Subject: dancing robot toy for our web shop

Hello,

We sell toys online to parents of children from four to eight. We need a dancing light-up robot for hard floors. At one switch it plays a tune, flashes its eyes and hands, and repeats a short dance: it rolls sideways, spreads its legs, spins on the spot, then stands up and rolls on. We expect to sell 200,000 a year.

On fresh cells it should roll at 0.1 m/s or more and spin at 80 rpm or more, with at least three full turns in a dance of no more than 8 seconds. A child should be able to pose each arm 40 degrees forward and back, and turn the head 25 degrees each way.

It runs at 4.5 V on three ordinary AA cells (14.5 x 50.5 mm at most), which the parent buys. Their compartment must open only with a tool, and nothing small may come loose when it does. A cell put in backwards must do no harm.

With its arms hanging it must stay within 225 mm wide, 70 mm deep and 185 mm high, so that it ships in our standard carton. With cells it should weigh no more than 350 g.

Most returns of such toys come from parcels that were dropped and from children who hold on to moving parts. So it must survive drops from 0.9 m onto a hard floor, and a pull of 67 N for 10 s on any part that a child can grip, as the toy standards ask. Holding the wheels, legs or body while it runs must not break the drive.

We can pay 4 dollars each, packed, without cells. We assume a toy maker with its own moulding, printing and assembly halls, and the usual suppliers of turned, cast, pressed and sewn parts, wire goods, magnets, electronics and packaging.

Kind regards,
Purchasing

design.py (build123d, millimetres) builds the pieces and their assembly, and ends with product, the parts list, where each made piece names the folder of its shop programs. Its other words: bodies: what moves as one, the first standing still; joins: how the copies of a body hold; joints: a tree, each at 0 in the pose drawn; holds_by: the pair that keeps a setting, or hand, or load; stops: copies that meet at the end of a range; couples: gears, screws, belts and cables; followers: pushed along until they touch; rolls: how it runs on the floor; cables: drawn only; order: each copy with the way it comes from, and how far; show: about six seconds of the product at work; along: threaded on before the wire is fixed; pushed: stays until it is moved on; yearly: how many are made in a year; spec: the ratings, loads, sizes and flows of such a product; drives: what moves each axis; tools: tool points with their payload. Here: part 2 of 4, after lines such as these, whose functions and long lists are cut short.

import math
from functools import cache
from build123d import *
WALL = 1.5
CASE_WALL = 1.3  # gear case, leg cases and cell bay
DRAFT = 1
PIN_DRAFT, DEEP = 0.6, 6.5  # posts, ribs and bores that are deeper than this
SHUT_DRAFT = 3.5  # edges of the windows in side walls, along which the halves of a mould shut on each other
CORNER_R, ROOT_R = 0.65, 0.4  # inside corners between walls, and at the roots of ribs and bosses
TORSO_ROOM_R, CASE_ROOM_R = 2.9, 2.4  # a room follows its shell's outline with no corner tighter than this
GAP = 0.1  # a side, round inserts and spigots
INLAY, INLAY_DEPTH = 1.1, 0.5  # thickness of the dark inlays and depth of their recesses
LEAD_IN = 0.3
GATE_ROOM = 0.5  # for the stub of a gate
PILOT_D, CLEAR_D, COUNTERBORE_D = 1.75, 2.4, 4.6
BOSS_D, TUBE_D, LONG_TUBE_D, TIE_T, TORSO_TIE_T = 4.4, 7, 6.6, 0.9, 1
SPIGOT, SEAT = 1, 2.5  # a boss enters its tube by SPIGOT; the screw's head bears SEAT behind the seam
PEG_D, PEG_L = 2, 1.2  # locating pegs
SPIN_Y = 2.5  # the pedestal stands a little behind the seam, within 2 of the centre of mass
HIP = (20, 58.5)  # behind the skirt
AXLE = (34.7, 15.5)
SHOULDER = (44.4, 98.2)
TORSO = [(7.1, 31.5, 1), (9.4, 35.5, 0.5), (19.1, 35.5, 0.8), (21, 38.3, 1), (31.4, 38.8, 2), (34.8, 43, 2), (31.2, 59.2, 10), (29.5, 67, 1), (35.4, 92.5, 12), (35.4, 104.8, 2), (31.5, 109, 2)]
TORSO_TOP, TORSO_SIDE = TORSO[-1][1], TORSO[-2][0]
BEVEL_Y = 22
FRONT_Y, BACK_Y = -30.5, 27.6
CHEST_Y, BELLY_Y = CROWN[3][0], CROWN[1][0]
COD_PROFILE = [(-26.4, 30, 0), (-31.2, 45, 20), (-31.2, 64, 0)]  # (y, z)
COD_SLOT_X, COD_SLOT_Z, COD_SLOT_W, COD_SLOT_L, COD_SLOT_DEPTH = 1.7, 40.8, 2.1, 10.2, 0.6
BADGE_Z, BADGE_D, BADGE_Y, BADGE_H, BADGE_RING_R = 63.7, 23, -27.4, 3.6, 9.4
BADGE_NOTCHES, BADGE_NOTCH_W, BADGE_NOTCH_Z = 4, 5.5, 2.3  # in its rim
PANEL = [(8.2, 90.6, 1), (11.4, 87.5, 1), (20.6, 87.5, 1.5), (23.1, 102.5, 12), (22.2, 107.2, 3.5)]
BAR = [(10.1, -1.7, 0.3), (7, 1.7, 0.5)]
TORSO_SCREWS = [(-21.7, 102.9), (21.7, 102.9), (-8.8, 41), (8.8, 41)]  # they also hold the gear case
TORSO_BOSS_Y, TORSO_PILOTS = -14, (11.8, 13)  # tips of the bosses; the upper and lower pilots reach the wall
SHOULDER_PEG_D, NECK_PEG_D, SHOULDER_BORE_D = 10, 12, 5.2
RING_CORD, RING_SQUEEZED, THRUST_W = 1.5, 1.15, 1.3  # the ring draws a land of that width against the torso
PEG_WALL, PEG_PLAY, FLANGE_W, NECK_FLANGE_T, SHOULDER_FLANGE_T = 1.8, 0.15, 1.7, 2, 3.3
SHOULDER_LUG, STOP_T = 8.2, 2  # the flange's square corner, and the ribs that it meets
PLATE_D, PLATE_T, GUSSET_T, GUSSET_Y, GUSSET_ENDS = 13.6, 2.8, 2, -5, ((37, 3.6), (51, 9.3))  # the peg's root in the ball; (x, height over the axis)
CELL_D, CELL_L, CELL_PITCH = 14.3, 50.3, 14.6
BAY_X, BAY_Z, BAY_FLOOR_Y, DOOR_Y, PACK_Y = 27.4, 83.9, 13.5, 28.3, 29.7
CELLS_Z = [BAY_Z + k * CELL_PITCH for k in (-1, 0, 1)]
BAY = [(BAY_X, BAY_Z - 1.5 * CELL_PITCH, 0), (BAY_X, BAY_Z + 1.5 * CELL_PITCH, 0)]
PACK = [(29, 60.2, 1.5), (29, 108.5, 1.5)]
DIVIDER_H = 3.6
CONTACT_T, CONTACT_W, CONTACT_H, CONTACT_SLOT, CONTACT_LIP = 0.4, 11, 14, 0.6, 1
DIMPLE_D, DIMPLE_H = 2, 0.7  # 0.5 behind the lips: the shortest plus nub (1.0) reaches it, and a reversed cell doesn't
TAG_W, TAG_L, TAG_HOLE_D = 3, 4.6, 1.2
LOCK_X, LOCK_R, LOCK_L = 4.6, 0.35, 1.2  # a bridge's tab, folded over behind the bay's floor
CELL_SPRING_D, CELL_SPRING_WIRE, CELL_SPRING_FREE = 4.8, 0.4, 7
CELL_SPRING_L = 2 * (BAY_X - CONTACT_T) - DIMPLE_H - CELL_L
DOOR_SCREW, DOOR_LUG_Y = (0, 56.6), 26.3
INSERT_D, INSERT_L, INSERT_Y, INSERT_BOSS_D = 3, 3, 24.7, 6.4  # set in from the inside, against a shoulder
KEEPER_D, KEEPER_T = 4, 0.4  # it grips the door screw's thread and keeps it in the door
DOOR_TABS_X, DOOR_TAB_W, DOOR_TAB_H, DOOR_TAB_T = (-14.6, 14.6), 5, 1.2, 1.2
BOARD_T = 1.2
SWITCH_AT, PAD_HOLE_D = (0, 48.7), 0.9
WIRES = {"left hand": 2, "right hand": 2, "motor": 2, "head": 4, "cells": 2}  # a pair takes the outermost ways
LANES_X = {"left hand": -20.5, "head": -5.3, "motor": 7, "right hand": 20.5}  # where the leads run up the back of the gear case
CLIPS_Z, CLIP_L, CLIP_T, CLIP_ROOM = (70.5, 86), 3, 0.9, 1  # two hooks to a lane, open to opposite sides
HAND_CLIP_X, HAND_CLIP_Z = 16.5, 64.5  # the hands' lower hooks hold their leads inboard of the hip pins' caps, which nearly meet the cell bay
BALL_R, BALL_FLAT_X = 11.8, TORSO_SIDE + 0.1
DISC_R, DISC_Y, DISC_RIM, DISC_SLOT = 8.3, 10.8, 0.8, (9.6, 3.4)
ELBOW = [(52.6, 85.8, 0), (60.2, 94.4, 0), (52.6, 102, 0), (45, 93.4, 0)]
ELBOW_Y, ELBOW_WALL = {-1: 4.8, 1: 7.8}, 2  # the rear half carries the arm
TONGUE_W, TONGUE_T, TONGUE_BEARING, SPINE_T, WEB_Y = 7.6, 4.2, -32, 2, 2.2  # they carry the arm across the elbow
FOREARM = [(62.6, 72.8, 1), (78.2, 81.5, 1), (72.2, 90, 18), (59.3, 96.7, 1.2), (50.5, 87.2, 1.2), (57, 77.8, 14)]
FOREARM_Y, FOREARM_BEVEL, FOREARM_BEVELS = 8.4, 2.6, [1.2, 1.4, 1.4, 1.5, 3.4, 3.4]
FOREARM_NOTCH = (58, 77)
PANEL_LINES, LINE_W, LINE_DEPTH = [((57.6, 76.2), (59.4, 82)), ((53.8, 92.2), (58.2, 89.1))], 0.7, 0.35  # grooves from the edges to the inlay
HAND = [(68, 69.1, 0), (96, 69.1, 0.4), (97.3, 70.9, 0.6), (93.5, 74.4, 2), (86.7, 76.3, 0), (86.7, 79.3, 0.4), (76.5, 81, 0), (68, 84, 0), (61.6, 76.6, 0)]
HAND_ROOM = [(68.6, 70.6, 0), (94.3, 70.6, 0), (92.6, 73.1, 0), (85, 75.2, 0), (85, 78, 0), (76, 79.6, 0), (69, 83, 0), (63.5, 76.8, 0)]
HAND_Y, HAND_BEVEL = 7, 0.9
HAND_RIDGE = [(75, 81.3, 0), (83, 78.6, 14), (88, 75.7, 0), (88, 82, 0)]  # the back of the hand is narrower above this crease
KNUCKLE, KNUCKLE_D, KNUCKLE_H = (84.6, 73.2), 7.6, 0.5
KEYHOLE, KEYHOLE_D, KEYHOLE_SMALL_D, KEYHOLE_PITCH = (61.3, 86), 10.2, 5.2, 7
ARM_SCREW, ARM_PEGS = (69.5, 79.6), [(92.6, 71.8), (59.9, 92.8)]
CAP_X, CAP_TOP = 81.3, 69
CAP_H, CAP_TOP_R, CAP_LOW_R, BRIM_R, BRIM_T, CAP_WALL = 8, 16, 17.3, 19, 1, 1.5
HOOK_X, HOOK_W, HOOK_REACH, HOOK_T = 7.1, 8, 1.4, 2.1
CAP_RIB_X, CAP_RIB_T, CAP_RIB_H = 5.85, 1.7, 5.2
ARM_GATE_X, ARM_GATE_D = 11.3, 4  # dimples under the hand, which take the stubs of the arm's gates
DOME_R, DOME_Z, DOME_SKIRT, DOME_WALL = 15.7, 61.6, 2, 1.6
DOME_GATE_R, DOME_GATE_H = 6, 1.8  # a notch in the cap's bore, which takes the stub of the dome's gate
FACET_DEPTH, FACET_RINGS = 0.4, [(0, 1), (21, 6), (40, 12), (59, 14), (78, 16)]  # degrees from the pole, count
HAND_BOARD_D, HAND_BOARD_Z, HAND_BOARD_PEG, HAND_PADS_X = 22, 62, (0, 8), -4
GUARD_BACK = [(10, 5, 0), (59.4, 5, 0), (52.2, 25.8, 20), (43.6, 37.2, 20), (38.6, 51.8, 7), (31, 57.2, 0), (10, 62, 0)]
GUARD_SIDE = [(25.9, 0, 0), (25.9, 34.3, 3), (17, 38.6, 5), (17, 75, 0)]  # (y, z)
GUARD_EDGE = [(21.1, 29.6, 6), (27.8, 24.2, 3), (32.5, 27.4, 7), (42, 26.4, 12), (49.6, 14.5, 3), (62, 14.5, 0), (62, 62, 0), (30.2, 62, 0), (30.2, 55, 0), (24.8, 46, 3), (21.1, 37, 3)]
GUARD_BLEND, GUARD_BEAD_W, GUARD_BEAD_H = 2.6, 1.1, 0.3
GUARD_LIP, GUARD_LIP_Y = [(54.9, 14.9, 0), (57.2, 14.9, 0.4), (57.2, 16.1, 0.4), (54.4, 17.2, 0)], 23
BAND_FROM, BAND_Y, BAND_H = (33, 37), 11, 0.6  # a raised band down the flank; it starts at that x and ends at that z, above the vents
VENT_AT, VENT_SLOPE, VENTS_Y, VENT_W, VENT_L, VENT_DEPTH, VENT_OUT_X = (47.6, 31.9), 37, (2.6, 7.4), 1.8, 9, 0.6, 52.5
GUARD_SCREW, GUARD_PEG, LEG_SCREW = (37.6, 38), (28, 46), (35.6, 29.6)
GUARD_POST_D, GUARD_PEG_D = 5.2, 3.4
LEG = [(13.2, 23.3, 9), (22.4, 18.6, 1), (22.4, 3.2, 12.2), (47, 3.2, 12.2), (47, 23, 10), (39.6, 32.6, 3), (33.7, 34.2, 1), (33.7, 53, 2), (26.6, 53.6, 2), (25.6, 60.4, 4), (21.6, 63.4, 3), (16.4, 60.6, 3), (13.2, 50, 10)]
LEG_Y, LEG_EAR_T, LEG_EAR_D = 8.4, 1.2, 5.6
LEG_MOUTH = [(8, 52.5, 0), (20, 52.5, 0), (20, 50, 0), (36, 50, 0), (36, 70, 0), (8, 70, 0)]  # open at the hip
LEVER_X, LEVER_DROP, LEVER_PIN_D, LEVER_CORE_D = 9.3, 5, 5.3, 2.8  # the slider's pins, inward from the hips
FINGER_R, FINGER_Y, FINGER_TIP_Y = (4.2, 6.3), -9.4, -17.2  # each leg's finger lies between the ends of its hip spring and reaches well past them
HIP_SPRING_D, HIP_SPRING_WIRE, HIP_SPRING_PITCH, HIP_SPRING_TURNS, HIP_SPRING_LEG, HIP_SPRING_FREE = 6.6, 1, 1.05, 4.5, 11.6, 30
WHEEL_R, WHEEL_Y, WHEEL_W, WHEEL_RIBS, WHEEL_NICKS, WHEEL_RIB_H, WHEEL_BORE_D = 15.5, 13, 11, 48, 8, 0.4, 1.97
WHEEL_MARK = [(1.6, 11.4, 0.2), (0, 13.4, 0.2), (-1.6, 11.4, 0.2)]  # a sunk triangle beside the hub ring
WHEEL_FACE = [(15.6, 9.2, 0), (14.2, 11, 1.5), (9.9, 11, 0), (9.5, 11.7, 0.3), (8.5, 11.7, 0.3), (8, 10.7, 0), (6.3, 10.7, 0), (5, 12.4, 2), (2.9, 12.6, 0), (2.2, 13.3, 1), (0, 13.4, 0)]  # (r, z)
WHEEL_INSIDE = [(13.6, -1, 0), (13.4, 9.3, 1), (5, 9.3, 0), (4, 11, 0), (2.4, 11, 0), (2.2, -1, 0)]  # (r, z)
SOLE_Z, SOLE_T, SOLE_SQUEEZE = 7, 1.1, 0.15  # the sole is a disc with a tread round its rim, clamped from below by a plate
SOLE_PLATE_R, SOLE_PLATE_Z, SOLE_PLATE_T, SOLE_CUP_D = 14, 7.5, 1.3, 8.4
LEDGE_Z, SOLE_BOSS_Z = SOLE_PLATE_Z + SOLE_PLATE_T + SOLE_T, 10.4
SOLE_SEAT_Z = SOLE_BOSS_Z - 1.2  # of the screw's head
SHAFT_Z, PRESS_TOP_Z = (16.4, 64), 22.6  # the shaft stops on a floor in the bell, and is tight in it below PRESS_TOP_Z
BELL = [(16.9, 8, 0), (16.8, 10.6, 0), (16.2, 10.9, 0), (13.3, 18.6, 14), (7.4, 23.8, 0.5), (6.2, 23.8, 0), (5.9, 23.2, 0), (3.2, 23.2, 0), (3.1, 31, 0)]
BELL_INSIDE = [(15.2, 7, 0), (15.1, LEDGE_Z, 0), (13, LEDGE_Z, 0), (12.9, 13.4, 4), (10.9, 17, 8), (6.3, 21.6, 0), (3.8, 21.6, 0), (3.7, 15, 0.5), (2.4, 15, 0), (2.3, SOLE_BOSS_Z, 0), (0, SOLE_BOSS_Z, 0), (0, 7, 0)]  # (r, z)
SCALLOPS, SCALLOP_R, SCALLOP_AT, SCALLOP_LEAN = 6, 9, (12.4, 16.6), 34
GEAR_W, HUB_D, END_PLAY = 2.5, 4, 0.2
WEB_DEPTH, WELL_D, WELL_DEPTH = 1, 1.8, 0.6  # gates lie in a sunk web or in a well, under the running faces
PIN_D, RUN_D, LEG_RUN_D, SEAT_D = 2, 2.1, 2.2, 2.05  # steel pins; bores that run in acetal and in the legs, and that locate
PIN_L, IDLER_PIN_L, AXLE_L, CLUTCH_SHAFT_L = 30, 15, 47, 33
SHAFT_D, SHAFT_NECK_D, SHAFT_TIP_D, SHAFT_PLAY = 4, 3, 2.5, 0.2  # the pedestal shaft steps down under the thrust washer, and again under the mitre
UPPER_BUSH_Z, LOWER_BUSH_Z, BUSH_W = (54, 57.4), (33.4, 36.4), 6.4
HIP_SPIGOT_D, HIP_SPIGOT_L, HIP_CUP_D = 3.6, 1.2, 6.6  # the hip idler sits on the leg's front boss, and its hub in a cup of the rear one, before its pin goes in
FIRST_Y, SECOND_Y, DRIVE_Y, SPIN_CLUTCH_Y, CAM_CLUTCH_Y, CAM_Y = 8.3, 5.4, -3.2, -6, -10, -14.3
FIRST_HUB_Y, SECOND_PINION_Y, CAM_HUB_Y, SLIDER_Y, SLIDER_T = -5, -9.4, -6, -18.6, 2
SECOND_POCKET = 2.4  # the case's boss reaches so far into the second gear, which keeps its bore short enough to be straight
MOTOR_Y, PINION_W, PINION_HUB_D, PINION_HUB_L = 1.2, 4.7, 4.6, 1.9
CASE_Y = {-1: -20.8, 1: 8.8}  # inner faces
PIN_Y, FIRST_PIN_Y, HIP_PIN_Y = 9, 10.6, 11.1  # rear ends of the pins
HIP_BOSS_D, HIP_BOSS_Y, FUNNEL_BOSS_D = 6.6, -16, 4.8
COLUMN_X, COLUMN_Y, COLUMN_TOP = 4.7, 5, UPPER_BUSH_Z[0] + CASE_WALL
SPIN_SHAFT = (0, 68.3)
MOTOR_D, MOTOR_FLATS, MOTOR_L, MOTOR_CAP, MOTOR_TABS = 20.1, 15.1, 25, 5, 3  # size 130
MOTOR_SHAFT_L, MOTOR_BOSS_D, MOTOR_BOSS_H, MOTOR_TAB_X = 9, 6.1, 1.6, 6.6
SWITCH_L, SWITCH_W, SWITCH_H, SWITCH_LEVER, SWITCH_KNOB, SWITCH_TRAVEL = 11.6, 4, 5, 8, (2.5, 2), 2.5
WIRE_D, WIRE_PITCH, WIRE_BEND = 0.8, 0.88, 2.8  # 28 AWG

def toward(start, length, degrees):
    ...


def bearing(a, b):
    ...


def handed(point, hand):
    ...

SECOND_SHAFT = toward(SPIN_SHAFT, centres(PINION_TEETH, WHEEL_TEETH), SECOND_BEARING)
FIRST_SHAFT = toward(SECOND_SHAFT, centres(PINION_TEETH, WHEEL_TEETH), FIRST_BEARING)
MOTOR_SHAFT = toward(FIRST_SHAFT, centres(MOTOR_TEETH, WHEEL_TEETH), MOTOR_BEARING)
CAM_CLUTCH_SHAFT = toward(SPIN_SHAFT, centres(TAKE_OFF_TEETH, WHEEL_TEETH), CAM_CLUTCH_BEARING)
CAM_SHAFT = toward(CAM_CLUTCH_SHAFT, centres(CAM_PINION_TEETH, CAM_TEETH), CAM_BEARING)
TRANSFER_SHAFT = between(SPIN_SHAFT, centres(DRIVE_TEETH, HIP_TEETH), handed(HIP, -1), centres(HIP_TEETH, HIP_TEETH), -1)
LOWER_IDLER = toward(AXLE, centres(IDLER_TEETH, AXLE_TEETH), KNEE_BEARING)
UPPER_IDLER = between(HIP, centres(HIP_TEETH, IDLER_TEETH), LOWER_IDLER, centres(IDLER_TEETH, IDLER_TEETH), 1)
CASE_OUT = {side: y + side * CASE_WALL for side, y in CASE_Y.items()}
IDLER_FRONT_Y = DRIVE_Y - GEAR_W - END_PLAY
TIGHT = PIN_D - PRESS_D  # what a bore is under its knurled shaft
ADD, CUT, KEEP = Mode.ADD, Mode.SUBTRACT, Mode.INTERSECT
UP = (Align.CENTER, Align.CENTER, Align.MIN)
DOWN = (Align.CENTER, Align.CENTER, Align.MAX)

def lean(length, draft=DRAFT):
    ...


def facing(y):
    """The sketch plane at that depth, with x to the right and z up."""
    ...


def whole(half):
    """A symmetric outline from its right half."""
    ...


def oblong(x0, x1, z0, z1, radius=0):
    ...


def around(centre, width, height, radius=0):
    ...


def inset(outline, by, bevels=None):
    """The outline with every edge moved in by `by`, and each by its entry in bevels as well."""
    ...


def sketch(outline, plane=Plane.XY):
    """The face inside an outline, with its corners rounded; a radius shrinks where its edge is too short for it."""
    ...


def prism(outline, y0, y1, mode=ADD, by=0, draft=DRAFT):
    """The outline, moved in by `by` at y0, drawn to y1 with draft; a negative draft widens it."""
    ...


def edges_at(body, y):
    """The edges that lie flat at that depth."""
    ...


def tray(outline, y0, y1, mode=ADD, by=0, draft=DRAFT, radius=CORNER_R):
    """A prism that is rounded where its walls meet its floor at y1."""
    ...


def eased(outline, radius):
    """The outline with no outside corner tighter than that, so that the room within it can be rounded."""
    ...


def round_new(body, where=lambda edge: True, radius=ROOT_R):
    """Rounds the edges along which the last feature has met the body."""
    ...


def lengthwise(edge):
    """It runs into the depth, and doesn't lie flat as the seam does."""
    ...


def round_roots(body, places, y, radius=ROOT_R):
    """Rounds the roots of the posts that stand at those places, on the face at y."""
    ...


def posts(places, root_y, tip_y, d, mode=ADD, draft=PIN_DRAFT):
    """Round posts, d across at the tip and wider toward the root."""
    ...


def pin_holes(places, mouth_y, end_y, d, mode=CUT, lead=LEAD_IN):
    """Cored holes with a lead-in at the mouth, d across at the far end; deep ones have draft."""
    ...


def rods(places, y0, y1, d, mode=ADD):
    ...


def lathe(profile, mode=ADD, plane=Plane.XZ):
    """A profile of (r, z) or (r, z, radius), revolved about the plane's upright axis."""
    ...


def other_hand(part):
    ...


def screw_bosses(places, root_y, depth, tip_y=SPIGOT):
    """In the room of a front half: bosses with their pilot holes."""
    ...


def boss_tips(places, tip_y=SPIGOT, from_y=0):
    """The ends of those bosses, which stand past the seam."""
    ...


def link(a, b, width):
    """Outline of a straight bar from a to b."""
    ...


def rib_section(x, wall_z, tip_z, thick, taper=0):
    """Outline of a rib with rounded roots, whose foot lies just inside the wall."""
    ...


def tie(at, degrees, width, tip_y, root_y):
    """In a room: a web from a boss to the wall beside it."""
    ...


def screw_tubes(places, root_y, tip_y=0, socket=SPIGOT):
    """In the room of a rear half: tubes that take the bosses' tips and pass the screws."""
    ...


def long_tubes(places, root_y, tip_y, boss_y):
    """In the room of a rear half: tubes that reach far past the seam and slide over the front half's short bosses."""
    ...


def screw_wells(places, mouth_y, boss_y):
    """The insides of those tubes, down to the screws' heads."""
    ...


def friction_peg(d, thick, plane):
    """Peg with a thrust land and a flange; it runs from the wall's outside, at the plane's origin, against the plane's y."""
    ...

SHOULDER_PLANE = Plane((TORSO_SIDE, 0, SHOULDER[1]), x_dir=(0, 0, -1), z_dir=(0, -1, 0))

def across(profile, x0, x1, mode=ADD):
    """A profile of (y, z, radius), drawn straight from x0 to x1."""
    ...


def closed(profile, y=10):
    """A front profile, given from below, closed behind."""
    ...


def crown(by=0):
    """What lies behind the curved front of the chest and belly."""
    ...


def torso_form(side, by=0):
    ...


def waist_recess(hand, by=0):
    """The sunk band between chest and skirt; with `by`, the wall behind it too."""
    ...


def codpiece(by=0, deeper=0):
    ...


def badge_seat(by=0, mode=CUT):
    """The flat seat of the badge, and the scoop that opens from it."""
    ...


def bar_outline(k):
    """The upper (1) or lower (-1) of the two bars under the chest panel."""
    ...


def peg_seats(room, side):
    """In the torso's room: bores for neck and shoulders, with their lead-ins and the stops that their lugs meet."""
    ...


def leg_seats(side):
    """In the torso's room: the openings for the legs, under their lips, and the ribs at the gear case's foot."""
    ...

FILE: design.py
@cache
def torso_front_skin():
    with BuildPart() as skin:
        add(torso_form(-1))
        for hand in (1, -1):
            add(waist_recess(hand), mode=CUT)
        add(codpiece())
        badge_seat()
        with BuildPart(mode=Mode.PRIVATE) as slots:
            for x in (-COD_SLOT_X, COD_SLOT_X):
                prism(around((x, COD_SLOT_Z), COD_SLOT_W, COD_SLOT_L, COD_SLOT_W / 2 - 0.1), -26, -33, draft=-DRAFT)
            across(inset(closed(COD_PROFILE), COD_SLOT_DEPTH), -20, 20, CUT)
        add(slots.part, mode=CUT)
        with BuildPart(mode=Mode.PRIVATE) as recess:
            prism(whole(PANEL), -BEVEL_Y, FRONT_Y - 1, by=-GAP, draft=-DRAFT)
            add(crown(INLAY_DEPTH), mode=CUT)
        add(recess.part, mode=CUT)
        for k in (1, -1):
            prism(bar_outline(k), CHEST_Y + INLAY_DEPTH, FRONT_Y - 1, CUT, -GAP, -DRAFT)
    return skin.part


@cache
def torso_front_room():
    with BuildPart() as room:
        add(torso_form(-1, WALL))
        add(codpiece(WALL, 0.2))
        for hand in (1, -1):
            add(waist_recess(hand, WALL), mode=CUT)
            round_new(room, lambda edge: edge.center().X * hand > BADGE_D)
        badge_seat(WALL)
        rods([(0, BADGE_Z)], BADGE_Y + 3, BADGE_Y - 1, BOSS_D + GAP)
        peg_seats(room, -1)
        leg_seats(-1)
        for x, z in TORSO_SCREWS:  # the gear case's ears rest on the upper ties
            for angle in (90, 270) if z > BADGE_Z else (270,):
                tie((x, z), angle, TORSO_TIE_T, CASE_OUT[-1], FRONT_Y)
            screw_bosses([(x, z)], FRONT_Y, TORSO_PILOTS[z < BADGE_Z], TORSO_BOSS_Y)
    return room.part


def make_torso_front():
    with BuildPart() as shell:
        add(torso_front_skin())
        add(torso_front_room(), mode=CUT)
    return shell.part


CONTACTS = {1: [(CELLS_Z[0], CELLS_Z[1]), (CELLS_Z[2], CELLS_Z[2])], -1: [(CELLS_Z[0], CELLS_Z[0]), (CELLS_Z[1], CELLS_Z[2])]}  # cells that each plate spans, by end


def door_lug(y0, y1, mode, by=0, draft=DRAFT):
    prism([(*toward(DOOR_SCREW, TUBE_D / 2 * math.sqrt(2), angle), TUBE_D / 2 - 0.2) for angle in (225, 315)] + [(x, BAY[0][1] + 2, 0) for x in (TUBE_D / 2, -TUBE_D / 2)], y0, y1, mode, by, draft)


@cache
def cell_bay():
    """The hollow for cells, contacts and door."""
    low, high, lip, flare = BAY[0][1], BAY[1][1], BAY_X - CONTACT_SLOT, lean(DOOR_Y - BAY_FLOOR_Y, PIN_DRAFT)
    with BuildPart() as bay:
        tray(oblong(CONTACT_LIP - lip, lip - CONTACT_LIP, low - flare, high + flare, 1), DOOR_Y, BAY_FLOOR_Y, draft=PIN_DRAFT)
        for z in (BAY_Z - CELL_PITCH / 2, BAY_Z + CELL_PITCH / 2):
            prism(around((0, z), 2 * BAY_X - 10, CASE_WALL), BAY_FLOOR_Y + DIVIDER_H, BAY_FLOOR_Y - 1, CUT, draft=-DRAFT)
            round_new(bay, radius=CORNER_R)
        prism(whole(BAY), DOOR_Y, PACK_Y + 1, by=-flare, draft=-PIN_DRAFT)
        for hand in (1, -1):
            for z0, z1 in CONTACTS[hand]:
                half = CONTACT_W / 2 + GAP
                prism(oblong(hand * lip, hand * BAY_X, z0 - half, z1 + half), BAY_FLOOR_Y, DOOR_Y, draft=-PIN_DRAFT)
                prism(oblong(hand * (lip - 2), hand * (lip + 0.2), z0 - half + CONTACT_LIP, z1 + half - CONTACT_LIP), BAY_FLOOR_Y, DOOR_Y, draft=-PIN_DRAFT)
        door_lug(DOOR_LUG_Y, PACK_Y + 1, ADD, -2 * GAP, -DRAFT)
        posts([toward(DOOR_SCREW, GATE_ROOM, 270)], PACK_Y + 1, DOOR_Y - GAP, TUBE_D, draft=DRAFT)  # takes the stub of the door's gate
        rods([DOOR_SCREW], DOOR_LUG_Y + 0.1, DOOR_LUG_Y - KEEPER_T - GAP, KEEPER_D + 4 * GAP)
    return bay.part


def torso_wells():
    """The upper two open into the cell bay."""
    return screw_wells(TORSO_SCREWS[:2], BAY_FLOOR_Y + 0.1, TORSO_BOSS_Y) + screw_wells(TORSO_SCREWS[2:], BACK_Y + 1, TORSO_BOSS_Y)


@cache
def torso_rear_skin():
    with BuildPart() as skin:
        add(torso_form(1))
        prism(whole(PACK), BEVEL_Y - 2, PACK_Y)
        door_lug(BACK_Y - 1, PACK_Y, ADD, -WALL - 0.2)
        posts(TORSO_SCREWS, WALL, CASE_Y[-1], LONG_TUBE_D)
        add(cell_bay(), mode=CUT)
        add(torso_wells(), mode=CUT)
    return skin.part


def door_catches():
    """The core passes along the bay's top wall and forms them; it widens toward its root, and reaches down into the bay."""
    root, top, half = BAY_FLOOR_Y - CASE_WALL - 0.1, BAY[1][1], DOOR_TAB_W / 2 + 0.3
    shut, free = (-lean(DOOR_Y - root, draft) for draft in (SHUT_DRAFT, PIN_DRAFT))
    with BuildPart() as catches:
        for x in DOOR_TABS_X:
            tip = oblong(x - half, x + half, top, top + DOOR_TAB_H + 0.1)
            loft([sketch(tip, facing(DOOR_Y)), sketch(inset(tip, 0, [shut, shut, free, shut]), facing(root))], ruled=True)
    return catches.part


def shaft_notch():
    with BuildPart() as notch:
        prism(around((0, TORSO[0][1]), SHAFT_D + 1, 6), -0.1, SPIN_Y + SHAFT_D / 2 + 0.4, draft=SHUT_DRAFT)
    return notch.part


@cache
def torso_rear_room():
    floor = BAY_FLOOR_Y - CASE_WALL
    with BuildPart() as room:
        add(torso_form(1, WALL))
        prism(oblong(-BAY_X, BAY_X, BAY[0][1], TORSO_TOP), floor, PACK_Y, CUT, -CASE_WALL, -PIN_DRAFT)
        fillet(min(edges_at(room, BACK_Y - WALL), key=lambda edge: edge.distance_to((0, BACK_Y - WALL, BAY[0][1]))), CORNER_R)  # under the bay
        door_lug(DOOR_LUG_Y - WALL, PACK_Y, CUT, -WALL, -DRAFT)
        posts([DOOR_SCREW], BACK_Y, INSERT_Y - INSERT_L, INSERT_BOSS_D, CUT)
        pin_holes([DOOR_SCREW], INSERT_Y - INSERT_L, INSERT_Y, INSERT_D, ADD)
        rods([DOOR_SCREW], INSERT_Y - 1, DOOR_LUG_Y + 0.5, CLEAR_D)
        peg_seats(room, 1)
        leg_seats(1)
        for x, z in TORSO_SCREWS:
            tie((x, z), math.copysign(90, z - BADGE_Z), LONG_TUBE_D - 2, -0.2, BACK_Y)
            if z > BADGE_Z:
                round_new(room, lengthwise)
        long_tubes(TORSO_SCREWS, BACK_Y, CASE_Y[-1], TORSO_BOSS_Y)  # they find the bosses before the shell meets the rings
        prism(around(SWITCH_AT, SWITCH_KNOB[0] + SWITCH_TRAVEL + 1, SWITCH_KNOB[1] + 1, 0.5), BACK_Y - WALL - 0.5, BACK_Y + 1)
        add(door_catches())
        for hand, z in ((1, CELLS_Z[2]), (-1, CELLS_Z[0]), *((hand, BAY_Z + hand * (LOCK_X - CELL_PITCH / 2)) for hand in (1, -1))):  # slots for the contacts' tags
            prism(oblong(hand * (BAY_X - 1.2), hand * BAY_X, z - TAG_W / 2 - 0.2, z + TAG_W / 2 + 0.2), BAY_FLOOR_Y + 0.1, floor - 0.1, draft=-DRAFT)
        add(shaft_notch())
    return room.part


def make_torso_rear():
    with BuildPart() as shell:
        add(torso_rear_skin())
        add(torso_rear_room(), mode=CUT)
    return shell.part


def make_chest_panel():
    with BuildPart() as panel:
        prism(whole(PANEL), -BEVEL_Y, FRONT_Y - 1)
        add(crown(INLAY_DEPTH - INLAY), mode=KEEP)
        add(crown(INLAY_DEPTH), mode=CUT)
    return panel.part


def make_chest_bar():
    with BuildPart() as bar:
        prism(whole(BAR), 0, -INLAY, draft=5)
    return bar.part


def make_belly_badge():
    r = BADGE_D / 2
    with BuildPart() as badge:
        lathe([(0, 0), (r, 0), (r - 0.1, BADGE_H - 1.1, 1.2), (BADGE_RING_R, BADGE_H - 0.6), (BADGE_RING_R - 0.3, BADGE_H - 0.9), (BADGE_RING_R - 0.9, BADGE_H - 0.4), (4, BADGE_H, 30), (0, BADGE_H)])
        with Locations((0, 0, BADGE_NOTCH_Z)), PolarLocations(r, BADGE_NOTCHES):
            Box(2 * (r - BADGE_RING_R + 0.5), BADGE_NOTCH_W, BADGE_H, align=UP, mode=CUT)
        lathe([(0, 0), (r - WALL, 0), (r - WALL - 0.1, BADGE_H - 2.3), (4, BADGE_H - WALL), (0, BADGE_H - WALL)], CUT)
        lathe([(1.1, BADGE_H - 1), (BOSS_D / 2, BADGE_H - 1), (BOSS_D / 2 - 0.05, -WALL), (BOSS_D / 2 - LEAD_IN, -WALL - LEAD_IN), (1.15, -WALL - LEAD_IN)])  # hollow peg
    return badge.part


def make_battery_door():
    top = BAY[1][1]
    with BuildPart() as door:
        prism(whole([(x, z, 0.5) for x, z, _ in BAY]), DOOR_Y, PACK_Y)
        door_lug(DOOR_Y, PACK_Y, ADD)
        posts([DOOR_SCREW], DOOR_Y, DOOR_LUG_Y, TUBE_D - 0.2)
        for x in DOOR_TABS_X:
            prism(oblong(x - DOOR_TAB_W / 2, x + DOOR_TAB_W / 2, top - 2, top + DOOR_TAB_H), DOOR_Y, DOOR_Y - DOOR_TAB_T)
        posts([DOOR_SCREW], PACK_Y, DOOR_LUG_Y + WALL, COUNTERBORE_D, CUT)
        rods([DOOR_SCREW], DOOR_LUG_Y, PACK_Y, CLEAR_D, CUT)
        for z in CELLS_Z:  # ribs keep the cells down
            prism(around((0, z), 2 * BAY_X - 14, 1), DOOR_Y, DOOR_Y - 0.2)
    return door.part


def contact_outline(span):
    """A plate's flat: x along the bay's end wall, y up from its floor."""
    return oblong(-(span + CONTACT_W) / 2, (span + CONTACT_W) / 2, 0, CONTACT_H, 1)


def tagged(span, x, length):
    """That flat, with a tag at x that passes through the floor."""
    plate = contact_outline(span)
    return [plate[0], (x - TAG_W / 2, 0, 0.3), (x - TAG_W / 2, -length, 0.6), (x + TAG_W / 2, -length, 0.6), (x + TAG_W / 2, 0, 0.3), *plate[1:]]


LOCK_FLAT = CASE_WALL + math.pi / 2 * (LOCK_R + CONTACT_T / 2) + LOCK_L
BRIDGE_FLAT, BRIDGE_DIMPLES = tagged(CELL_PITCH, LOCK_X, LOCK_FLAT), [(way * CELL_PITCH / 2, CELL_PITCH / 2) for way in (-1, 1)]
TERMINAL_FLAT, TERMINAL_DIMPLES = tagged(0, 0, TAG_L), [(0, CELL_PITCH / 2)]


def contact_plate(flat, dimples):
    """A dimple meets a cell's plus, or centres the spring at its minus."""
    with BuildPart() as plate:
        extrude(sketch(flat), CONTACT_T)
        for z, mode in ((CONTACT_T, ADD), (0, CUT)):
            with Locations(*((*at, z) for at in dimples)):
                Cone(DIMPLE_D / 2 + DIMPLE_H, DIMPLE_D / 2, DIMPLE_H, align=UP, mode=mode)
    return plate.part


def make_bridge_contact():
    with BuildPart() as plate:
        add(contact_plate(BRIDGE_FLAT, BRIDGE_DIMPLES))
        split(bisect_by=facing(-CASE_WALL), keep=Keep.BOTTOM)
        revolve(plate.faces().sort_by(Axis.Y)[0], Axis((0, -CASE_WALL, -LOCK_R), (1, 0, 0)), 90)
        extrude(plate.faces().sort_by(Axis.Z)[0], LOCK_L)
    return plate.part


def make_terminal_contact():
    with BuildPart() as plate:
        add(contact_plate(TERMINAL_FLAT, TERMINAL_DIMPLES))
        with Locations((0, TAG_W / 2 - TAG_L)):
            Hole(TAG_HOLE_D / 2)
    return plate.part


def coil(outer, wire, length):
    with BuildPart() as spring:
        Cylinder(outer / 2, length, align=UP)
        Cylinder(outer / 2 - wire, length, align=UP, mode=CUT)
    return spring.part


def make_cell_spring():
    return coil(CELL_SPRING_D, CELL_SPRING_WIRE, CELL_SPRING_L)


# ---- Arms
def ball_plane(side):
    """Its y runs from the seam to the ball's disc."""
    return Plane((SHOULDER[0], 0, SHOULDER[1]), x_dir=(0, 0, 1), z_dir=(-side, 0, 0))


def ball(side, by=0):
    r, past = BALL_R - by, by / 10
    with BuildPart() as solid:
        with BuildSketch(ball_plane(side)):
            with BuildLine():
                rim = Vector(DISC_R - by, math.sqrt(r**2 - (DISC_R - by) ** 2))
                RadiusArc((r, 0), rim, -r)
                Polyline(rim, (rim.X - 0.2, DISC_Y - by - 0.4 * bool(by)), (0, DISC_Y - by - 0.4 * bool(by)), (0, -past), *[(r, -past)] * bool(by), (r, 0))
            make_face()
        revolve(axis=Axis((SHOULDER[0], 0, SHOULDER[1]), (0, 1, 0)))
        prism(oblong(BALL_FLAT_X, 70, 80, 120), -side * 0.2, side * 15, KEEP, by)
    return solid.part


def shoulder_outside(side):
    add(ball(side))
    r = DISC_R - DISC_RIM
    lathe([(r - 0.9, DISC_Y + 0.1), (r - 0.4, DISC_Y - 0.4), (r - 0.1, DISC_Y - 0.4), (r, DISC_Y + 0.1)], CUT, ball_plane(side))


def shoulder_peg():
    """A whole tube on a round plate; a square corner on its flange is the stop lug."""
    friction_peg(SHOULDER_PEG_D, SHOULDER_FLANGE_T, SHOULDER_PLANE)
    flat, slope = BALL_FLAT_X - TORSO_SIDE, lean(PLATE_D / 2)
    lathe([(0, flat), (PLATE_D / 2, flat + slope), (PLATE_D / 2, flat + PLATE_T - slope), (0, flat + PLATE_T)], plane=SHOULDER_PLANE)
    under, half, z = TORSO_SIDE - WALL - RING_SQUEEZED, SHOULDER_LUG / math.sqrt(2), SHOULDER[1]
    x0, x1 = under - SHOULDER_FLANGE_T + 0.1, under - 0.4
    corner = oblong(x0 + 0.1, x1 - 0.1, z - half, z - half + 1)
    loft([sketch(corner, facing(-half)), sketch(oblong(x0, x1, z - 2 * half, z), facing(0)), sketch(corner, facing(half))], ruled=True)


def wire_way():
    """The bore of the shoulder peg, formed by a slide."""
    r = SHOULDER_BORE_D / 2
    with BuildPart() as way:
        lathe([(0, -30), (r + lean(30, PIN_DRAFT), -30), (r, 0), (r - lean(PLATE_T + 0.5, PIN_DRAFT), PLATE_T + 0.5), (0, PLATE_T + 0.5)], plane=SHOULDER_PLANE)
    return way.part


def gussets(y, mode):
    """Two ribs lead from the peg's plate into the ball's wall."""
    for way in (1, -1):
        prism(link(*((x, SHOULDER[1] + way * z) for x, z in GUSSET_ENDS), GUSSET_T), GUSSET_Y, y, mode, draft=-PIN_DRAFT)


def gusset_tips():
    """Their ends past the seam, which slope down from the plate."""
    plate = BALL_FLAT_X + PLATE_T
    with BuildPart() as tips:
        gussets(1, ADD)
        extrude(sketch([(plate - 1, GUSSET_Y, 0), (plate + 0.5, GUSSET_Y, 0), (SHOULDER[0] + 4, 0.5, 0), (plate - 1, 0.5, 0)]), TORSO_TOP, dir=(0, 0, 1), mode=KEEP)
    return tips.part


def tongue(y0, y1, mode, by=0):
    """It runs from the front half's elbow to the shoulder's screw."""
    prism(link(SHOULDER, toward(SHOULDER, BALL_R + 1.5, TONGUE_BEARING), TONGUE_W - 2 * by), y0, y1, mode)


@cache
def shoulder_cap_skin():
    with BuildPart() as skin:
        shoulder_outside(-1)
        with Locations(facing(-DISC_Y) * Location(SHOULDER, -45)):
            Box(*DISC_SLOT, 0.8, mode=CUT)
    return skin.part


@cache
def shoulder_cap_room():
    with BuildPart() as room:
        add(ball(-1, WALL))
        lathe(oblong(0, PLATE_D / 2 + GAP, -1, PLATE_T + 0.5), plane=SHOULDER_PLANE)
        tongue(0.1, -TONGUE_T - GAP, ADD, -1.5 * GAP)
        screw_bosses([SHOULDER], -DISC_Y, 9)
    return room.part


@cache
def make_shoulder_cap_right():
    with BuildPart() as cap:
        add(shoulder_cap_skin())
        add(shoulder_cap_room(), mode=CUT)
        boss_tips([SHOULDER])
    return cap.part


def make_shoulder_cap_left():
    return other_hand(make_shoulder_cap_right())


def bevelled(outline, side, depth, bevel, bevels, by=0, mode=ADD):
    """A drafted slab from the seam, with a bevel round its face."""
    crease = depth - bevel - by / 2
    loft([sketch(inset(outline, by), facing(-side * by / 10)), sketch(inset(outline, by + lean(crease)), facing(side * crease)), sketch(inset(outline, by + lean(depth), [b * (1 - by / 5) for b in bevels]), facing(side * (depth - by)))], ruled=True, mode=mode)


def keyhole(y0, y1, mode, at=(0, 0), by=0):
    posts([at], y0, y1, KEYHOLE_D - 2 * by, mode, 3)
    posts([(at[0] + KEYHOLE_PITCH, at[1])], y0, y1, KEYHOLE_SMALL_D - 2 * by, mode, 3)


@cache
def arm_skin(side):
    with BuildPart() as skin:
        if side < 0:
            prism(ELBOW, 0, -ELBOW_Y[side])
            posts([SHOULDER], -ELBOW_Y[side] - 1, 1, 2 * (BALL_R + GAP), CUT, DRAFT)
            tongue(0, -TONGUE_T, ADD)
            posts([SHOULDER], 0, -TONGUE_T, TONGUE_W + 0.4)
        bevelled(HAND, side, HAND_Y, HAND_BEVEL, [0.1, *[HAND_BEVEL / 2] * (len(HAND) - 1)])
        prism(HAND_RIDGE, side * (HAND_Y - LINE_DEPTH), side * FOREARM_Y, CUT, draft=-DRAFT)
        bevelled(FOREARM, side, FOREARM_Y, FOREARM_BEVEL, FOREARM_BEVELS)
        with BuildPart(mode=Mode.PRIVATE) as grooves:
            for ends in PANEL_LINES:
                prism(link(*ends, LINE_W), side * (FOREARM_Y - FOREARM_BEVEL + 0.1), side * (FOREARM_Y + 1), draft=-DRAFT)
            bevelled(FOREARM, side, FOREARM_Y, FOREARM_BEVEL, FOREARM_BEVELS, LINE_DEPTH, CUT)
        add(grooves.part, mode=CUT)
        if side > 0:
            prism(ELBOW, 0, ELBOW_Y[side])
            shoulder_outside(1)
            shoulder_peg()
            add(gusset_tips())
        posts([KNUCKLE], side * (HAND_Y - 1), side * (HAND_Y + KNUCKLE_H), KNUCKLE_D - 0.2, draft=2)
        posts([FOREARM_NOTCH], side * FOREARM_Y, -side, 0.8, CUT)
        if side < 0:
            keyhole(-FOREARM_Y - 1, -FOREARM_Y + INLAY_DEPTH, CUT, KEYHOLE, -GAP - 0.05)
        else:
            posts([SHOULDER, ARM_SCREW], DISC_Y + 1, SEAT, COUNTERBORE_D, CUT)
    return skin.part


def hook_window(side):
    """It takes the hand cap's hooks, and widens toward the seam."""
    with BuildPart() as window:
        prism(around((CAP_X, CAP_TOP + 1), 2 * HOOK_X + GAP, 3.6), side * (HOOK_W / 2 + GAP), -side * 0.1, draft=-SHUT_DRAFT)
    return window.part


@cache
def arm_room(side):
    with BuildPart() as room:
        bevelled(FOREARM, side, FOREARM_Y, FOREARM_BEVEL, FOREARM_BEVELS, WALL)
        prism(HAND_ROOM, -side * 0.1, side * (HAND_Y - WALL))
        add(hook_window(side))
        if side < 0:
            prism(link(toward(SHOULDER, BALL_R + 1, bearing(SHOULDER, ARM_SCREW)), ARM_SCREW, SPINE_T), -GAP, -FOREARM_Y, CUT, draft=-PIN_DRAFT)
            screw_bosses([ARM_SCREW], -FOREARM_Y, 7.5)
            rods([SHOULDER], 0.1, -TONGUE_T - 0.1, BOSS_D + 3 * GAP)
            posts(ARM_PEGS, -FOREARM_Y, 0, BOSS_D, CUT)
        else:
            add(ball(1, WALL))
            prism(inset(ELBOW, 0, [-ELBOW_WALL, 0, 0, 0]), -0.1, ELBOW_Y[side] - ELBOW_WALL, by=ELBOW_WALL)
            prism(link(SHOULDER, ARM_SCREW, SPINE_T), GAP, DISC_Y, CUT, draft=-PIN_DRAFT)
            gussets(DISC_Y, CUT)
            prism(around((BALL_FLAT_X, SHOULDER[1]), 2 * PLATE_T, 2 * BALL_R), -0.2, DISC_Y, CUT, draft=-PIN_DRAFT)
            for angle in (90, 270):  # the wires pass over these webs
                prism(link(SHOULDER, toward(SHOULDER, BALL_R, angle), GUSSET_T), WEB_Y, DISC_Y, CUT, draft=-PIN_DRAFT)
            add(wire_way())
            screw_tubes([SHOULDER, ARM_SCREW], DISC_Y)
            posts(ARM_PEGS, FOREARM_Y, 0, BOSS_D, CUT)
            pin_holes(ARM_PEGS, 0, HAND_Y - WALL, PEG_D + GAP, ADD)
    return room.part


@cache
def make_arm_front_right():
    with BuildPart() as arm:
        add(arm_skin(-1))
        add(arm_room(-1), mode=CUT)
        boss_tips([ARM_SCREW])
        posts(ARM_PEGS, 0, 2 * PEG_L, PEG_D - 0.1, draft=DRAFT)
    return arm.part


@cache
def make_arm_rear_right():
    with BuildPart() as arm:
        add(arm_skin(1))
        add(arm_room(1), mode=CUT)
    return arm.part


def make_arm_front_left():
    return other_hand(make_arm_front_right())


def make_arm_rear_left():
    return other_hand(make_arm_rear_right())


def make_arm_inlay():
    with BuildPart() as inlay:
        keyhole(0, -INLAY, ADD)
    return inlay.part


CAP_BOSS_L = CAP_TOP - HAND_BOARD_Z

HOOK_H = HAND_ROOM[0][1] - CAP_TOP + GAP + 0.05
HOOK_WINDOWS = [oblong(hand * HOOK_X, hand * (HOOK_X + HOOK_REACH + 0.2), -HOOK_W / 2 - 0.2, HOOK_W / 2 + 0.2) for hand in (1, -1)]
WIRE_WINDOW = around((HAND_PADS_X, 0), 2 * (HOOK_X - HOOK_T + HAND_PADS_X) - GAP, HOOK_W - 1)


@cache
def hand_cap_skin():
    with BuildPart() as skin:
        lathe([(0, 0), (CAP_TOP_R, 0, 0.5), (CAP_LOW_R, BRIM_T + 0.5 - CAP_H, 0.8), (BRIM_R, BRIM_T - CAP_H, 0.3), (BRIM_R + 0.05, -CAP_H), (0, -CAP_H)])
        for hand in (1, -1):
            extrude(sketch(oblong(hand * (HOOK_X - HOOK_T), hand * (HOOK_X + HOOK_REACH), -HOOK_W / 2, HOOK_W / 2)), HOOK_H + HOOK_T, dir=(0, 0, 1), taper=DRAFT)
            gate_well((hand * ARM_GATE_X, 0), 0, -1, ARM_GATE_D)
    return skin.part


@cache
def hand_cap_room():
    r, ledge = DOME_R + 0.05, DOME_Z + DOME_SKIRT - CAP_TOP
    with BuildPart() as room:
        lathe([(0, -CAP_H - 1), (r + LEAD_IN, -CAP_H - 1), (r + LEAD_IN, -CAP_H), (r + 0.03, LEAD_IN - CAP_H), (r - 0.03, ledge), (r - 0.7, ledge), (CAP_TOP_R - CAP_WALL, -CAP_WALL, CAP_WALL / 2), (0, -CAP_WALL)])
        for hand in (1, -1):  # a rib under each hook
            rib = rib_section(hand * CAP_RIB_X, -CAP_WALL, -CAP_RIB_H, CAP_RIB_T, 0.1)
            extrude(sketch(rib, facing(0)), CAP_TOP_R, both=True, mode=CUT)
        lathe([(0, 0), (BOSS_D / 2 + 0.1, 0), (BOSS_D / 2, -CAP_BOSS_L), (0, -CAP_BOSS_L)], CUT)
        round_new(room)
        for window in (*HOOK_WINDOWS, WIRE_WINDOW):  # the core forms the hooks' undersides
            extrude(sketch(window, Plane.XY.offset(-2 * CAP_WALL)), 2 * CAP_WALL + HOOK_H, dir=(0, 0, 1))
        with Locations((DOME_GATE_R - DOME_R - GATE_ROOM, 0, -CAP_H)):
            Cone(DOME_GATE_R + lean(DOME_GATE_H), DOME_GATE_R, DOME_GATE_H, align=UP)
        lathe([(0, -1), (PILOT_D / 2 - 0.04, -1), (PILOT_D / 2 + 0.03, LEAD_IN - CAP_BOSS_L), (PILOT_D / 2 + LEAD_IN, -CAP_BOSS_L), (0, -CAP_BOSS_L)])
        with Locations(HAND_BOARD_PEG):
            Cone(PEG_D / 2 - 0.05, PEG_D / 2 + 0.05, CAP_BOSS_L + BOARD_T - 0.2, align=DOWN, mode=CUT)
    return room.part


def make_hand_cap():
    with BuildPart() as cap:
        add(hand_cap_skin())
        add(hand_cap_room(), mode=CUT)
    return cap.part


def make_dome():
    """Faceted light dome, its pole toward +z."""
    with BuildPart() as dome:
        Sphere(DOME_R, arc_size1=0, align=None)
        Cone(DOME_R - 0.06, DOME_R, DOME_SKIRT, align=DOWN)
        facets = [Rot(0, 0, 360 * (k + ring % 2 / 2) / count) * Rot(0, tilt, 0) * Pos(0, 0, DOME_R - FACET_DEPTH) for ring, (tilt, count) in enumerate(FACET_RINGS) for k in range(count)]
        for facet in facets:
            split(bisect_by=Plane(facet), keep=Keep.BOTTOM)
        inner = DOME_R - DOME_WALL
        lathe([(0, -DOME_SKIRT), (inner + 0.1, -DOME_SKIRT), (inner - 0.1, inner, inner - 0.4), (0, inner)], CUT)
    return dome.part


# ---- Legs
def guard_form(side, by=0):
    with BuildPart() as form:
        prism(GUARD_BACK, -side * by / 10, side * 30, by=by)
        across(inset(whole(GUARD_SIDE), by), 0, 70, KEEP)
        rim = [e for e in form.edges() if min(abs(v.Y) for v in e.vertices()) > 10 and e.bounding_box().min.X > GUARD_BACK[-2][0] - 2 and e.bounding_box().size.Z > 0.2]
        fillet(rim, GUARD_BLEND - by)
    return form.part


def vents(side):
    """Slots in the guard's flank, formed by a slide along x."""
    nx, nz = toward((0, 0), 1, VENT_SLOPE)
    with BuildPart() as slots:
        for y in VENTS_Y:
            at = Vector(VENT_AT[0] - (VENT_DEPTH + lean(y)) / nx, side * y, VENT_AT[1])
            floor, mouth = Plane(at, x_dir=(0, 1, 0), z_dir=(nx, 0, nz)), Plane((VENT_OUT_X, at.Y, at.Z), x_dir=(0, 1, 0), z_dir=(1, 0, 0))
            loft([sketch(around((0, 0), VENT_W, VENT_L, 0.6), floor), sketch(around((0, 0), VENT_W + 0.4, VENT_L * nx + 0.4, 0.6), mouth)], ruled=True)
    return slots.part


@cache
def guard_skin(side):
    cheek = GUARD_SIDE[0][0]
    with BuildPart() as skin:
        add(guard_form(side))
        prism(GUARD_EDGE, 0, side * 30, KEEP, draft=PIN_DRAFT)
        prism(GUARD_LIP, 0, side * GUARD_LIP_Y, draft=PIN_DRAFT)
        with BuildPart(mode=Mode.PRIVATE) as band:
            prism(GUARD_BACK, 0, side * BAND_Y, by=-BAND_H)
            prism(oblong(BAND_FROM[0], VENT_OUT_X, BAND_FROM[1], HIP[1]), 0, side * BAND_Y, KEEP)
        add(band.part)
        with BuildPart(mode=Mode.PRIVATE) as bead:  # raised rim along the wheel arch
            prism(GUARD_EDGE, side * (cheek - 0.5), side * (cheek + GUARD_BEAD_H), by=0.4)
            prism(GUARD_EDGE, side * (cheek - 1), side * (cheek + 1), CUT, 0.4 + GUARD_BEAD_W, -DRAFT)
            prism(oblong(0, AXLE[0] + WHEEL_R + 1, 0, GUARD_SIDE[1][1] - 2), side * (cheek - 1), side * (cheek + 1), KEEP)
        add(bead.part)
        add(vents(side), mode=CUT)
        if side > 0:
            posts([GUARD_SCREW], cheek + 1, LEG_EAR_T + CASE_WALL, COUNTERBORE_D, CUT)
    return skin.part


@cache
def guard_room(side):
    cheek = GUARD_SIDE[0][0]
    with BuildPart() as room:
        add(guard_form(side, WALL))
        posts([GUARD_PEG], side * cheek, side * LEG_Y, GUARD_POST_D, CUT)
        posts([GUARD_PEG], side * LEG_Y, side * (LEG_Y - PEG_L), GUARD_PEG_D - 0.05, CUT)
        posts([GUARD_PEG], side * (LEG_Y - PEG_L - 0.1), side * (GUARD_SIDE[2][0] - WALL - 0.3), PILOT_D - 0.1)  # cores the post
        tie(GUARD_SCREW, 20, 1 if side < 0 else 4, side * (LEG_EAR_T + 0.3), side * cheek)
        if side < 0:
            screw_bosses([GUARD_SCREW], -cheek, 14, -LEG_EAR_T)
        else:
            screw_tubes([GUARD_SCREW], cheek, LEG_EAR_T, 0)
    return room.part


@cache
def guard(side):
    with BuildPart() as half:
        add(guard_skin(side))
        add(guard_room(side), mode=CUT)
    return half.part


def make_guard_front_right():
    return guard(-1)


def make_guard_rear_right():
    return guard(1)


def make_guard_front_left():
    return other_hand(guard(-1))


def make_guard_rear_left():
    return other_hand(guard(1))


def hip_finger():
    """On its pad; the hip spring's coil lies between it and the hub."""
    tip, width = FINGER_TIP_Y, HIP_SPRING_D - HIP_SPRING_WIRE - 0.05
    with BuildPart() as finger:
        prism(link(toward(HIP, 1, 180 + LEVER_DROP), toward(HIP, FINGER_R[1] + 1, 180 + LEVER_DROP), width), tip, 1 - LEG_Y, draft=-PIN_DRAFT)
        posts([HIP], 1 - LEG_Y, tip, 2 * FINGER_R[1] - 0.1, KEEP)
        posts([HIP], tip, FINGER_Y, 2 * FINGER_R[0], CUT)
        posts([HIP], 1 - LEG_Y, FINGER_Y, HIP_SPRING_D + 0.4)
    return finger.part


@cache
def leg_skin(side):
    with BuildPart() as skin:
        bevelled(LEG, side, LEG_Y, 0.7, [0.6] * len(LEG))
        posts([AXLE], side * (LEG_Y - 1), side * (WHEEL_Y - END_PLAY), BOSS_D + 0.6)
        round_roots(skin, [AXLE], side * LEG_Y)
        posts([GUARD_SCREW], 0, side * LEG_EAR_T, LEG_EAR_D)
        prism(oblong(GUARD_SCREW[0] - 5, GUARD_SCREW[0], GUARD_SCREW[1] - 2.4, GUARD_SCREW[1] + 2.4), 0, side * LEG_EAR_T)
        if side < 0:
            prism(link(HIP, toward(HIP, HIP_SPRING_LEG - 0.4, 180 + LEVER_DROP), HIP_SPRING_D), 0, -LEG_Y)  # the slider's pin runs over this shelf
            add(hip_finger())
            posts([HIP], 1 - LEG_Y, HIP_BOSS_Y + END_PLAY, BOSS_D + 0.6)
        else:
            posts([LEG_SCREW], LEG_Y + 1, SEAT, COUNTERBORE_D, CUT)
    return skin.part


def leg_mouth(side):
    """It widens toward the seam."""
    with BuildPart() as mouth:
        prism(LEG_MOUTH, side * (LEG_Y - CASE_WALL), -side * 0.1, by=GAP, draft=-SHUT_DRAFT)
    return mouth.part


@cache
def leg_room(side):
    inner, idlers = side * (LEG_Y - CASE_WALL), [UPPER_IDLER, LOWER_IDLER]
    tip = IDLER_FRONT_Y if side < 0 else 0
    with BuildPart() as room:
        tray(eased(LEG, CASE_ROOM_R), -side * 0.1, inner, by=CASE_WALL)
        add(leg_mouth(side))
        posts([AXLE, *idlers], side * LEG_Y, tip, BOSS_D, CUT)
        round_roots(room, [AXLE, *idlers], inner)
        if side < 0:
            posts([HIP], -LEG_Y, tip + HIP_SPIGOT_L, BOSS_D, CUT)
        else:
            posts([HIP], LEG_Y, tip, HIP_CUP_D, CUT)
            pin_holes([HIP], tip, HIP_SPIGOT_L, HIP_SPIGOT_D + 2 * GAP, ADD)
        pin_holes(idlers, tip, side * (IDLER_PIN_L / 2 + 0.02), SEAT_D, ADD)
        pin_holes([HIP], tip + HIP_SPIGOT_L, HIP_BOSS_Y if side < 0 else LEG_Y + 0.1, LEG_RUN_D, ADD)
        pin_holes([AXLE], tip, side * WHEEL_Y, LEG_RUN_D, ADD)
        rods([GUARD_PEG], inner - side * 0.1, side * (LEG_Y + 1), GUARD_PEG_D + GAP)
        rods([GUARD_SCREW], -side * 0.1, side * (LEG_EAR_T + 0.1), CLEAR_D)
        if side < 0:
            tie(LEG_SCREW, 80, 3, -0.5, -LEG_Y)
            screw_bosses([LEG_SCREW], -LEG_Y, 8)
        else:
            screw_tubes([LEG_SCREW], LEG_Y)
    return room.part


@cache
def leg_case(side):
    with BuildPart() as half:
        add(leg_skin(side))
        add(leg_room(side), mode=CUT)
        if side < 0:
            boss_tips([LEG_SCREW])
    return half.part


def make_leg_front_right():
    return leg_case(-1)


def make_leg_rear_right():
    return leg_case(1)


def make_leg_front_left():
    return other_hand(leg_case(-1))


def make_leg_rear_left():
    return other_hand(leg_case(1))


HIP_SPRING_H = HIP_SPRING_TURNS * HIP_SPRING_PITCH


def make_hip_spring():
    """Its two ends clamp the leg's finger, and the slider's pin runs between them; a forced leg opens them."""
    with BuildPart() as spring:
        Cylinder((HIP_SPRING_D + HIP_SPRING_WIRE) / 2 + 0.02, HIP_SPRING_H + HIP_SPRING_WIRE + 0.04)
        Cylinder((HIP_SPRING_D - HIP_SPRING_WIRE) / 2 - 0.02, 2 * HIP_SPRING_H, mode=CUT)
        with Locations(*(Plane((0, -way * HIP_SPRING_D / 2, way * HIP_SPRING_H / 2), z_dir=(1, 0, 0)) for way in (1, -1))):
            Cylinder(HIP_SPRING_WIRE / 2, HIP_SPRING_LEG, align=UP)
    return spring.part


def bore(d, z0, z1, through=True):
    """A bore along z with a lead-in at z0, and at z1 too if it goes through."""
    r, step = d / 2, math.copysign(LEAD_IN, z1 - z0)
    lathe([(0, z0), (r + LEAD_IN / 2, z0), (r, z0 + step), *([(r, z1 - step), (r + LEAD_IN / 2, z1)] if through else [(r, z1)]), (0, z1)], CUT)


def make_wheel():
    def tread(z):
        r, step = WHEEL_R - lean(z, PIN_DRAFT), 360 / WHEEL_RIBS
        return sketch([(*toward((0, 0), r - WHEEL_RIB_H * sunk, step * (k + part)), 0) for k in range(WHEEL_RIBS) for part, sunk in ((-0.25, 0), (0.25, 0), (0.5, 1))], Plane.XY.offset(z))

    with BuildPart() as wheel:
        loft([tread(0), tread(WHEEL_W + 3)], ruled=True)
        lathe([(0, 0), (WHEEL_R + 1, 0), *WHEEL_FACE], KEEP)
        lathe(WHEEL_INSIDE, CUT)
        with Locations((0, 0, WHEEL_W)), PolarLocations(WHEEL_R - 2.6, WHEEL_NICKS, 360 / WHEEL_NICKS / 2):
            Box(2.4, 0.6, 0.6, mode=CUT)
        extrude(sketch(WHEEL_MARK, Plane.XY.offset(WHEEL_W - LINE_DEPTH)), 1, dir=(0, 0, 1), mode=CUT)
        bore(WHEEL_BORE_D, 0, AXLE_L / 2 - WHEEL_Y, False)
    return wheel.part


# ---- Pedestal
def make_pedestal():
    with BuildPart() as bell:
        lathe([(0, BELL[0][1]), *BELL, (0, BELL[-1][1])])
        r, z = toward(SCALLOP_AT, SCALLOP_R, SCALLOP_LEAN)
        with PolarLocations(0, SCALLOPS), Locations(Location((r, 0, z), (0, -SCALLOP_LEAN, 0))):
            Cylinder(SCALLOP_R, 13.6, mode=CUT)
        lathe(BELL_INSIDE, CUT)
        r, (floor, _), top = SHAFT_D / 2, SHAFT_Z, BELL[-1][1]
        lathe([(0, floor), (r - TIGHT / 2, floor), (r - TIGHT / 2, PRESS_TOP_Z), (r + 0.02, PRESS_TOP_Z + LEAD_IN), (r + GAP, top - LEAD_IN), (r + LEAD_IN, top), (0, top)], CUT)  # the stem leads the shaft in
        bore(PILOT_D, SOLE_BOSS_Z, floor, False)
    return bell.part


def make_sole():
    """Rubber disc round the plate's cup; its rim comes down outside the plate as the tread."""
    r, rim, plug, inner = BELL[0][0] - 0.3, BELL[0][1], BELL_INSIDE[1][0], SOLE_PLATE_R + GAP
    hole, low, high = SOLE_CUP_D / 2 + 2 * GAP, LEDGE_Z - SOLE_T, LEDGE_Z + SOLE_SQUEEZE
    with BuildPart() as sole:
        lathe([(hole, low), (inner, low), (inner + 0.1, SOLE_Z, 0.3), (r - 0.05, SOLE_Z, 0.3), (r, rim), (plug + 0.04, rim), (plug - 0.02, high), (hole + 0.05, high)])
    return sole.part


def make_sole_plate():
    """One screw draws it against the bell's boss, and squeezes the sole against the ledge."""
    top, cup, head = SOLE_PLATE_Z + SOLE_PLATE_T, SOLE_CUP_D / 2, COUNTERBORE_D / 2
    with BuildPart() as plate:
        lathe([(0, SOLE_SEAT_Z), (head, SOLE_SEAT_Z), (head + 0.05, SOLE_PLATE_Z), (SOLE_PLATE_R, SOLE_PLATE_Z), (SOLE_PLATE_R - 0.05, top, 0.3), (cup + 0.05, top), (cup, SOLE_BOSS_Z, 0.5), (0, SOLE_BOSS_Z)])
        Hole(CLEAR_D / 2)
        split(bisect_by=Plane.YZ.offset(SOLE_PLATE_R - GATE_ROOM), keep=Keep.BOTTOM)  # a flat for the gate
    return plate.part


# ---- Gear case
GEAR_SHAFTS = {  # tips of the front and rear bosses, and the pin's rear end
    FIRST_SHAFT: (FIRST_HUB_Y - END_PLAY, FIRST_Y - WEB_DEPTH + END_PLAY, FIRST_PIN_Y),
    SECOND_SHAFT: (SECOND_PINION_Y - END_PLAY, SECOND_Y - SECOND_POCKET + END_PLAY, PIN_Y),
    TRANSFER_SHAFT: (IDLER_FRONT_Y + HIP_SPIGOT_L, HIP_SPIGOT_L, PIN_Y),
    CAM_SHAFT: (SLIDER_Y + GAP, CAM_HUB_Y + END_PLAY, PIN_Y),
}
CLUTCH_SHAFTS = [SPIN_SHAFT, CAM_CLUTCH_SHAFT]
HIPS = [HIP, handed(HIP, -1)]
CASE_EARS = TORSO_SCREWS[:2]
PINION_Y = MOTOR_Y + MOTOR_SHAFT_L  # the pinion is pressed on until the ram meets the shaft's end


def can(by, y0, y1, mode=ADD, draft=0):
    """The motor's outline, grown by `by`, from y0 to y1."""
    def outline(y, more):
        with BuildSketch(facing(y), mode=Mode.PRIVATE) as face:
            with Locations(MOTOR_SHAFT):
                Circle(MOTOR_D / 2 + more)
                Rectangle(2 * MOTOR_D, MOTOR_FLATS + 2 * more, mode=KEEP)
        return face.sketch

    loft([outline(y0, by), outline(y1, by + lean(y1 - y0, draft))], ruled=True, mode=mode)


def column(side, mode, y):
    """The part of the case that reaches down round the pedestal shaft."""
    prism(oblong(-COLUMN_X, COLUMN_X, LOWER_BUSH_Z[0], COLUMN_TOP), y, SPIN_Y + side * COLUMN_Y, mode, -lean(y - SPIN_Y, PIN_DRAFT), PIN_DRAFT)


def case_ear(at):
    """Outline of an ear, from a boss of the torso to the case's corner."""
    way = bearing(at, (at[0] / 2, at[1] - 12))
    bar = link(toward(at, -TUBE_D / 2, way), toward(at, TUBE_D / 2 + 2.5, way), TUBE_D)
    return [(x, z, radius) for (x, z, _), radius in zip(bar, (TUBE_D / 2 - 0.1, 0, 0, TUBE_D / 2 - 0.1))]


def wire_clips(stem, grown):
    """Outlines of the hooks over the lanes, with or without their stems."""
    for lead, lane_x in LANES_X.items():
        half = WIRES[lead] * WIRE_PITCH / 2 + 2 * GAP
        hand = {"left hand": -1, "right hand": 1}.get(lead)
        lower, opening = ((hand * HAND_CLIP_X, HAND_CLIP_Z), -hand) if hand else ((lane_x, CLIPS_Z[0]), 1)
        for way, (x, z) in ((opening, lower), (-opening, (lane_x, CLIPS_Z[1]))):
            yield oblong(x - way * (half + stem), x + way * (half + grown), z - CLIP_L / 2 - grown, z + CLIP_L / 2 + grown)
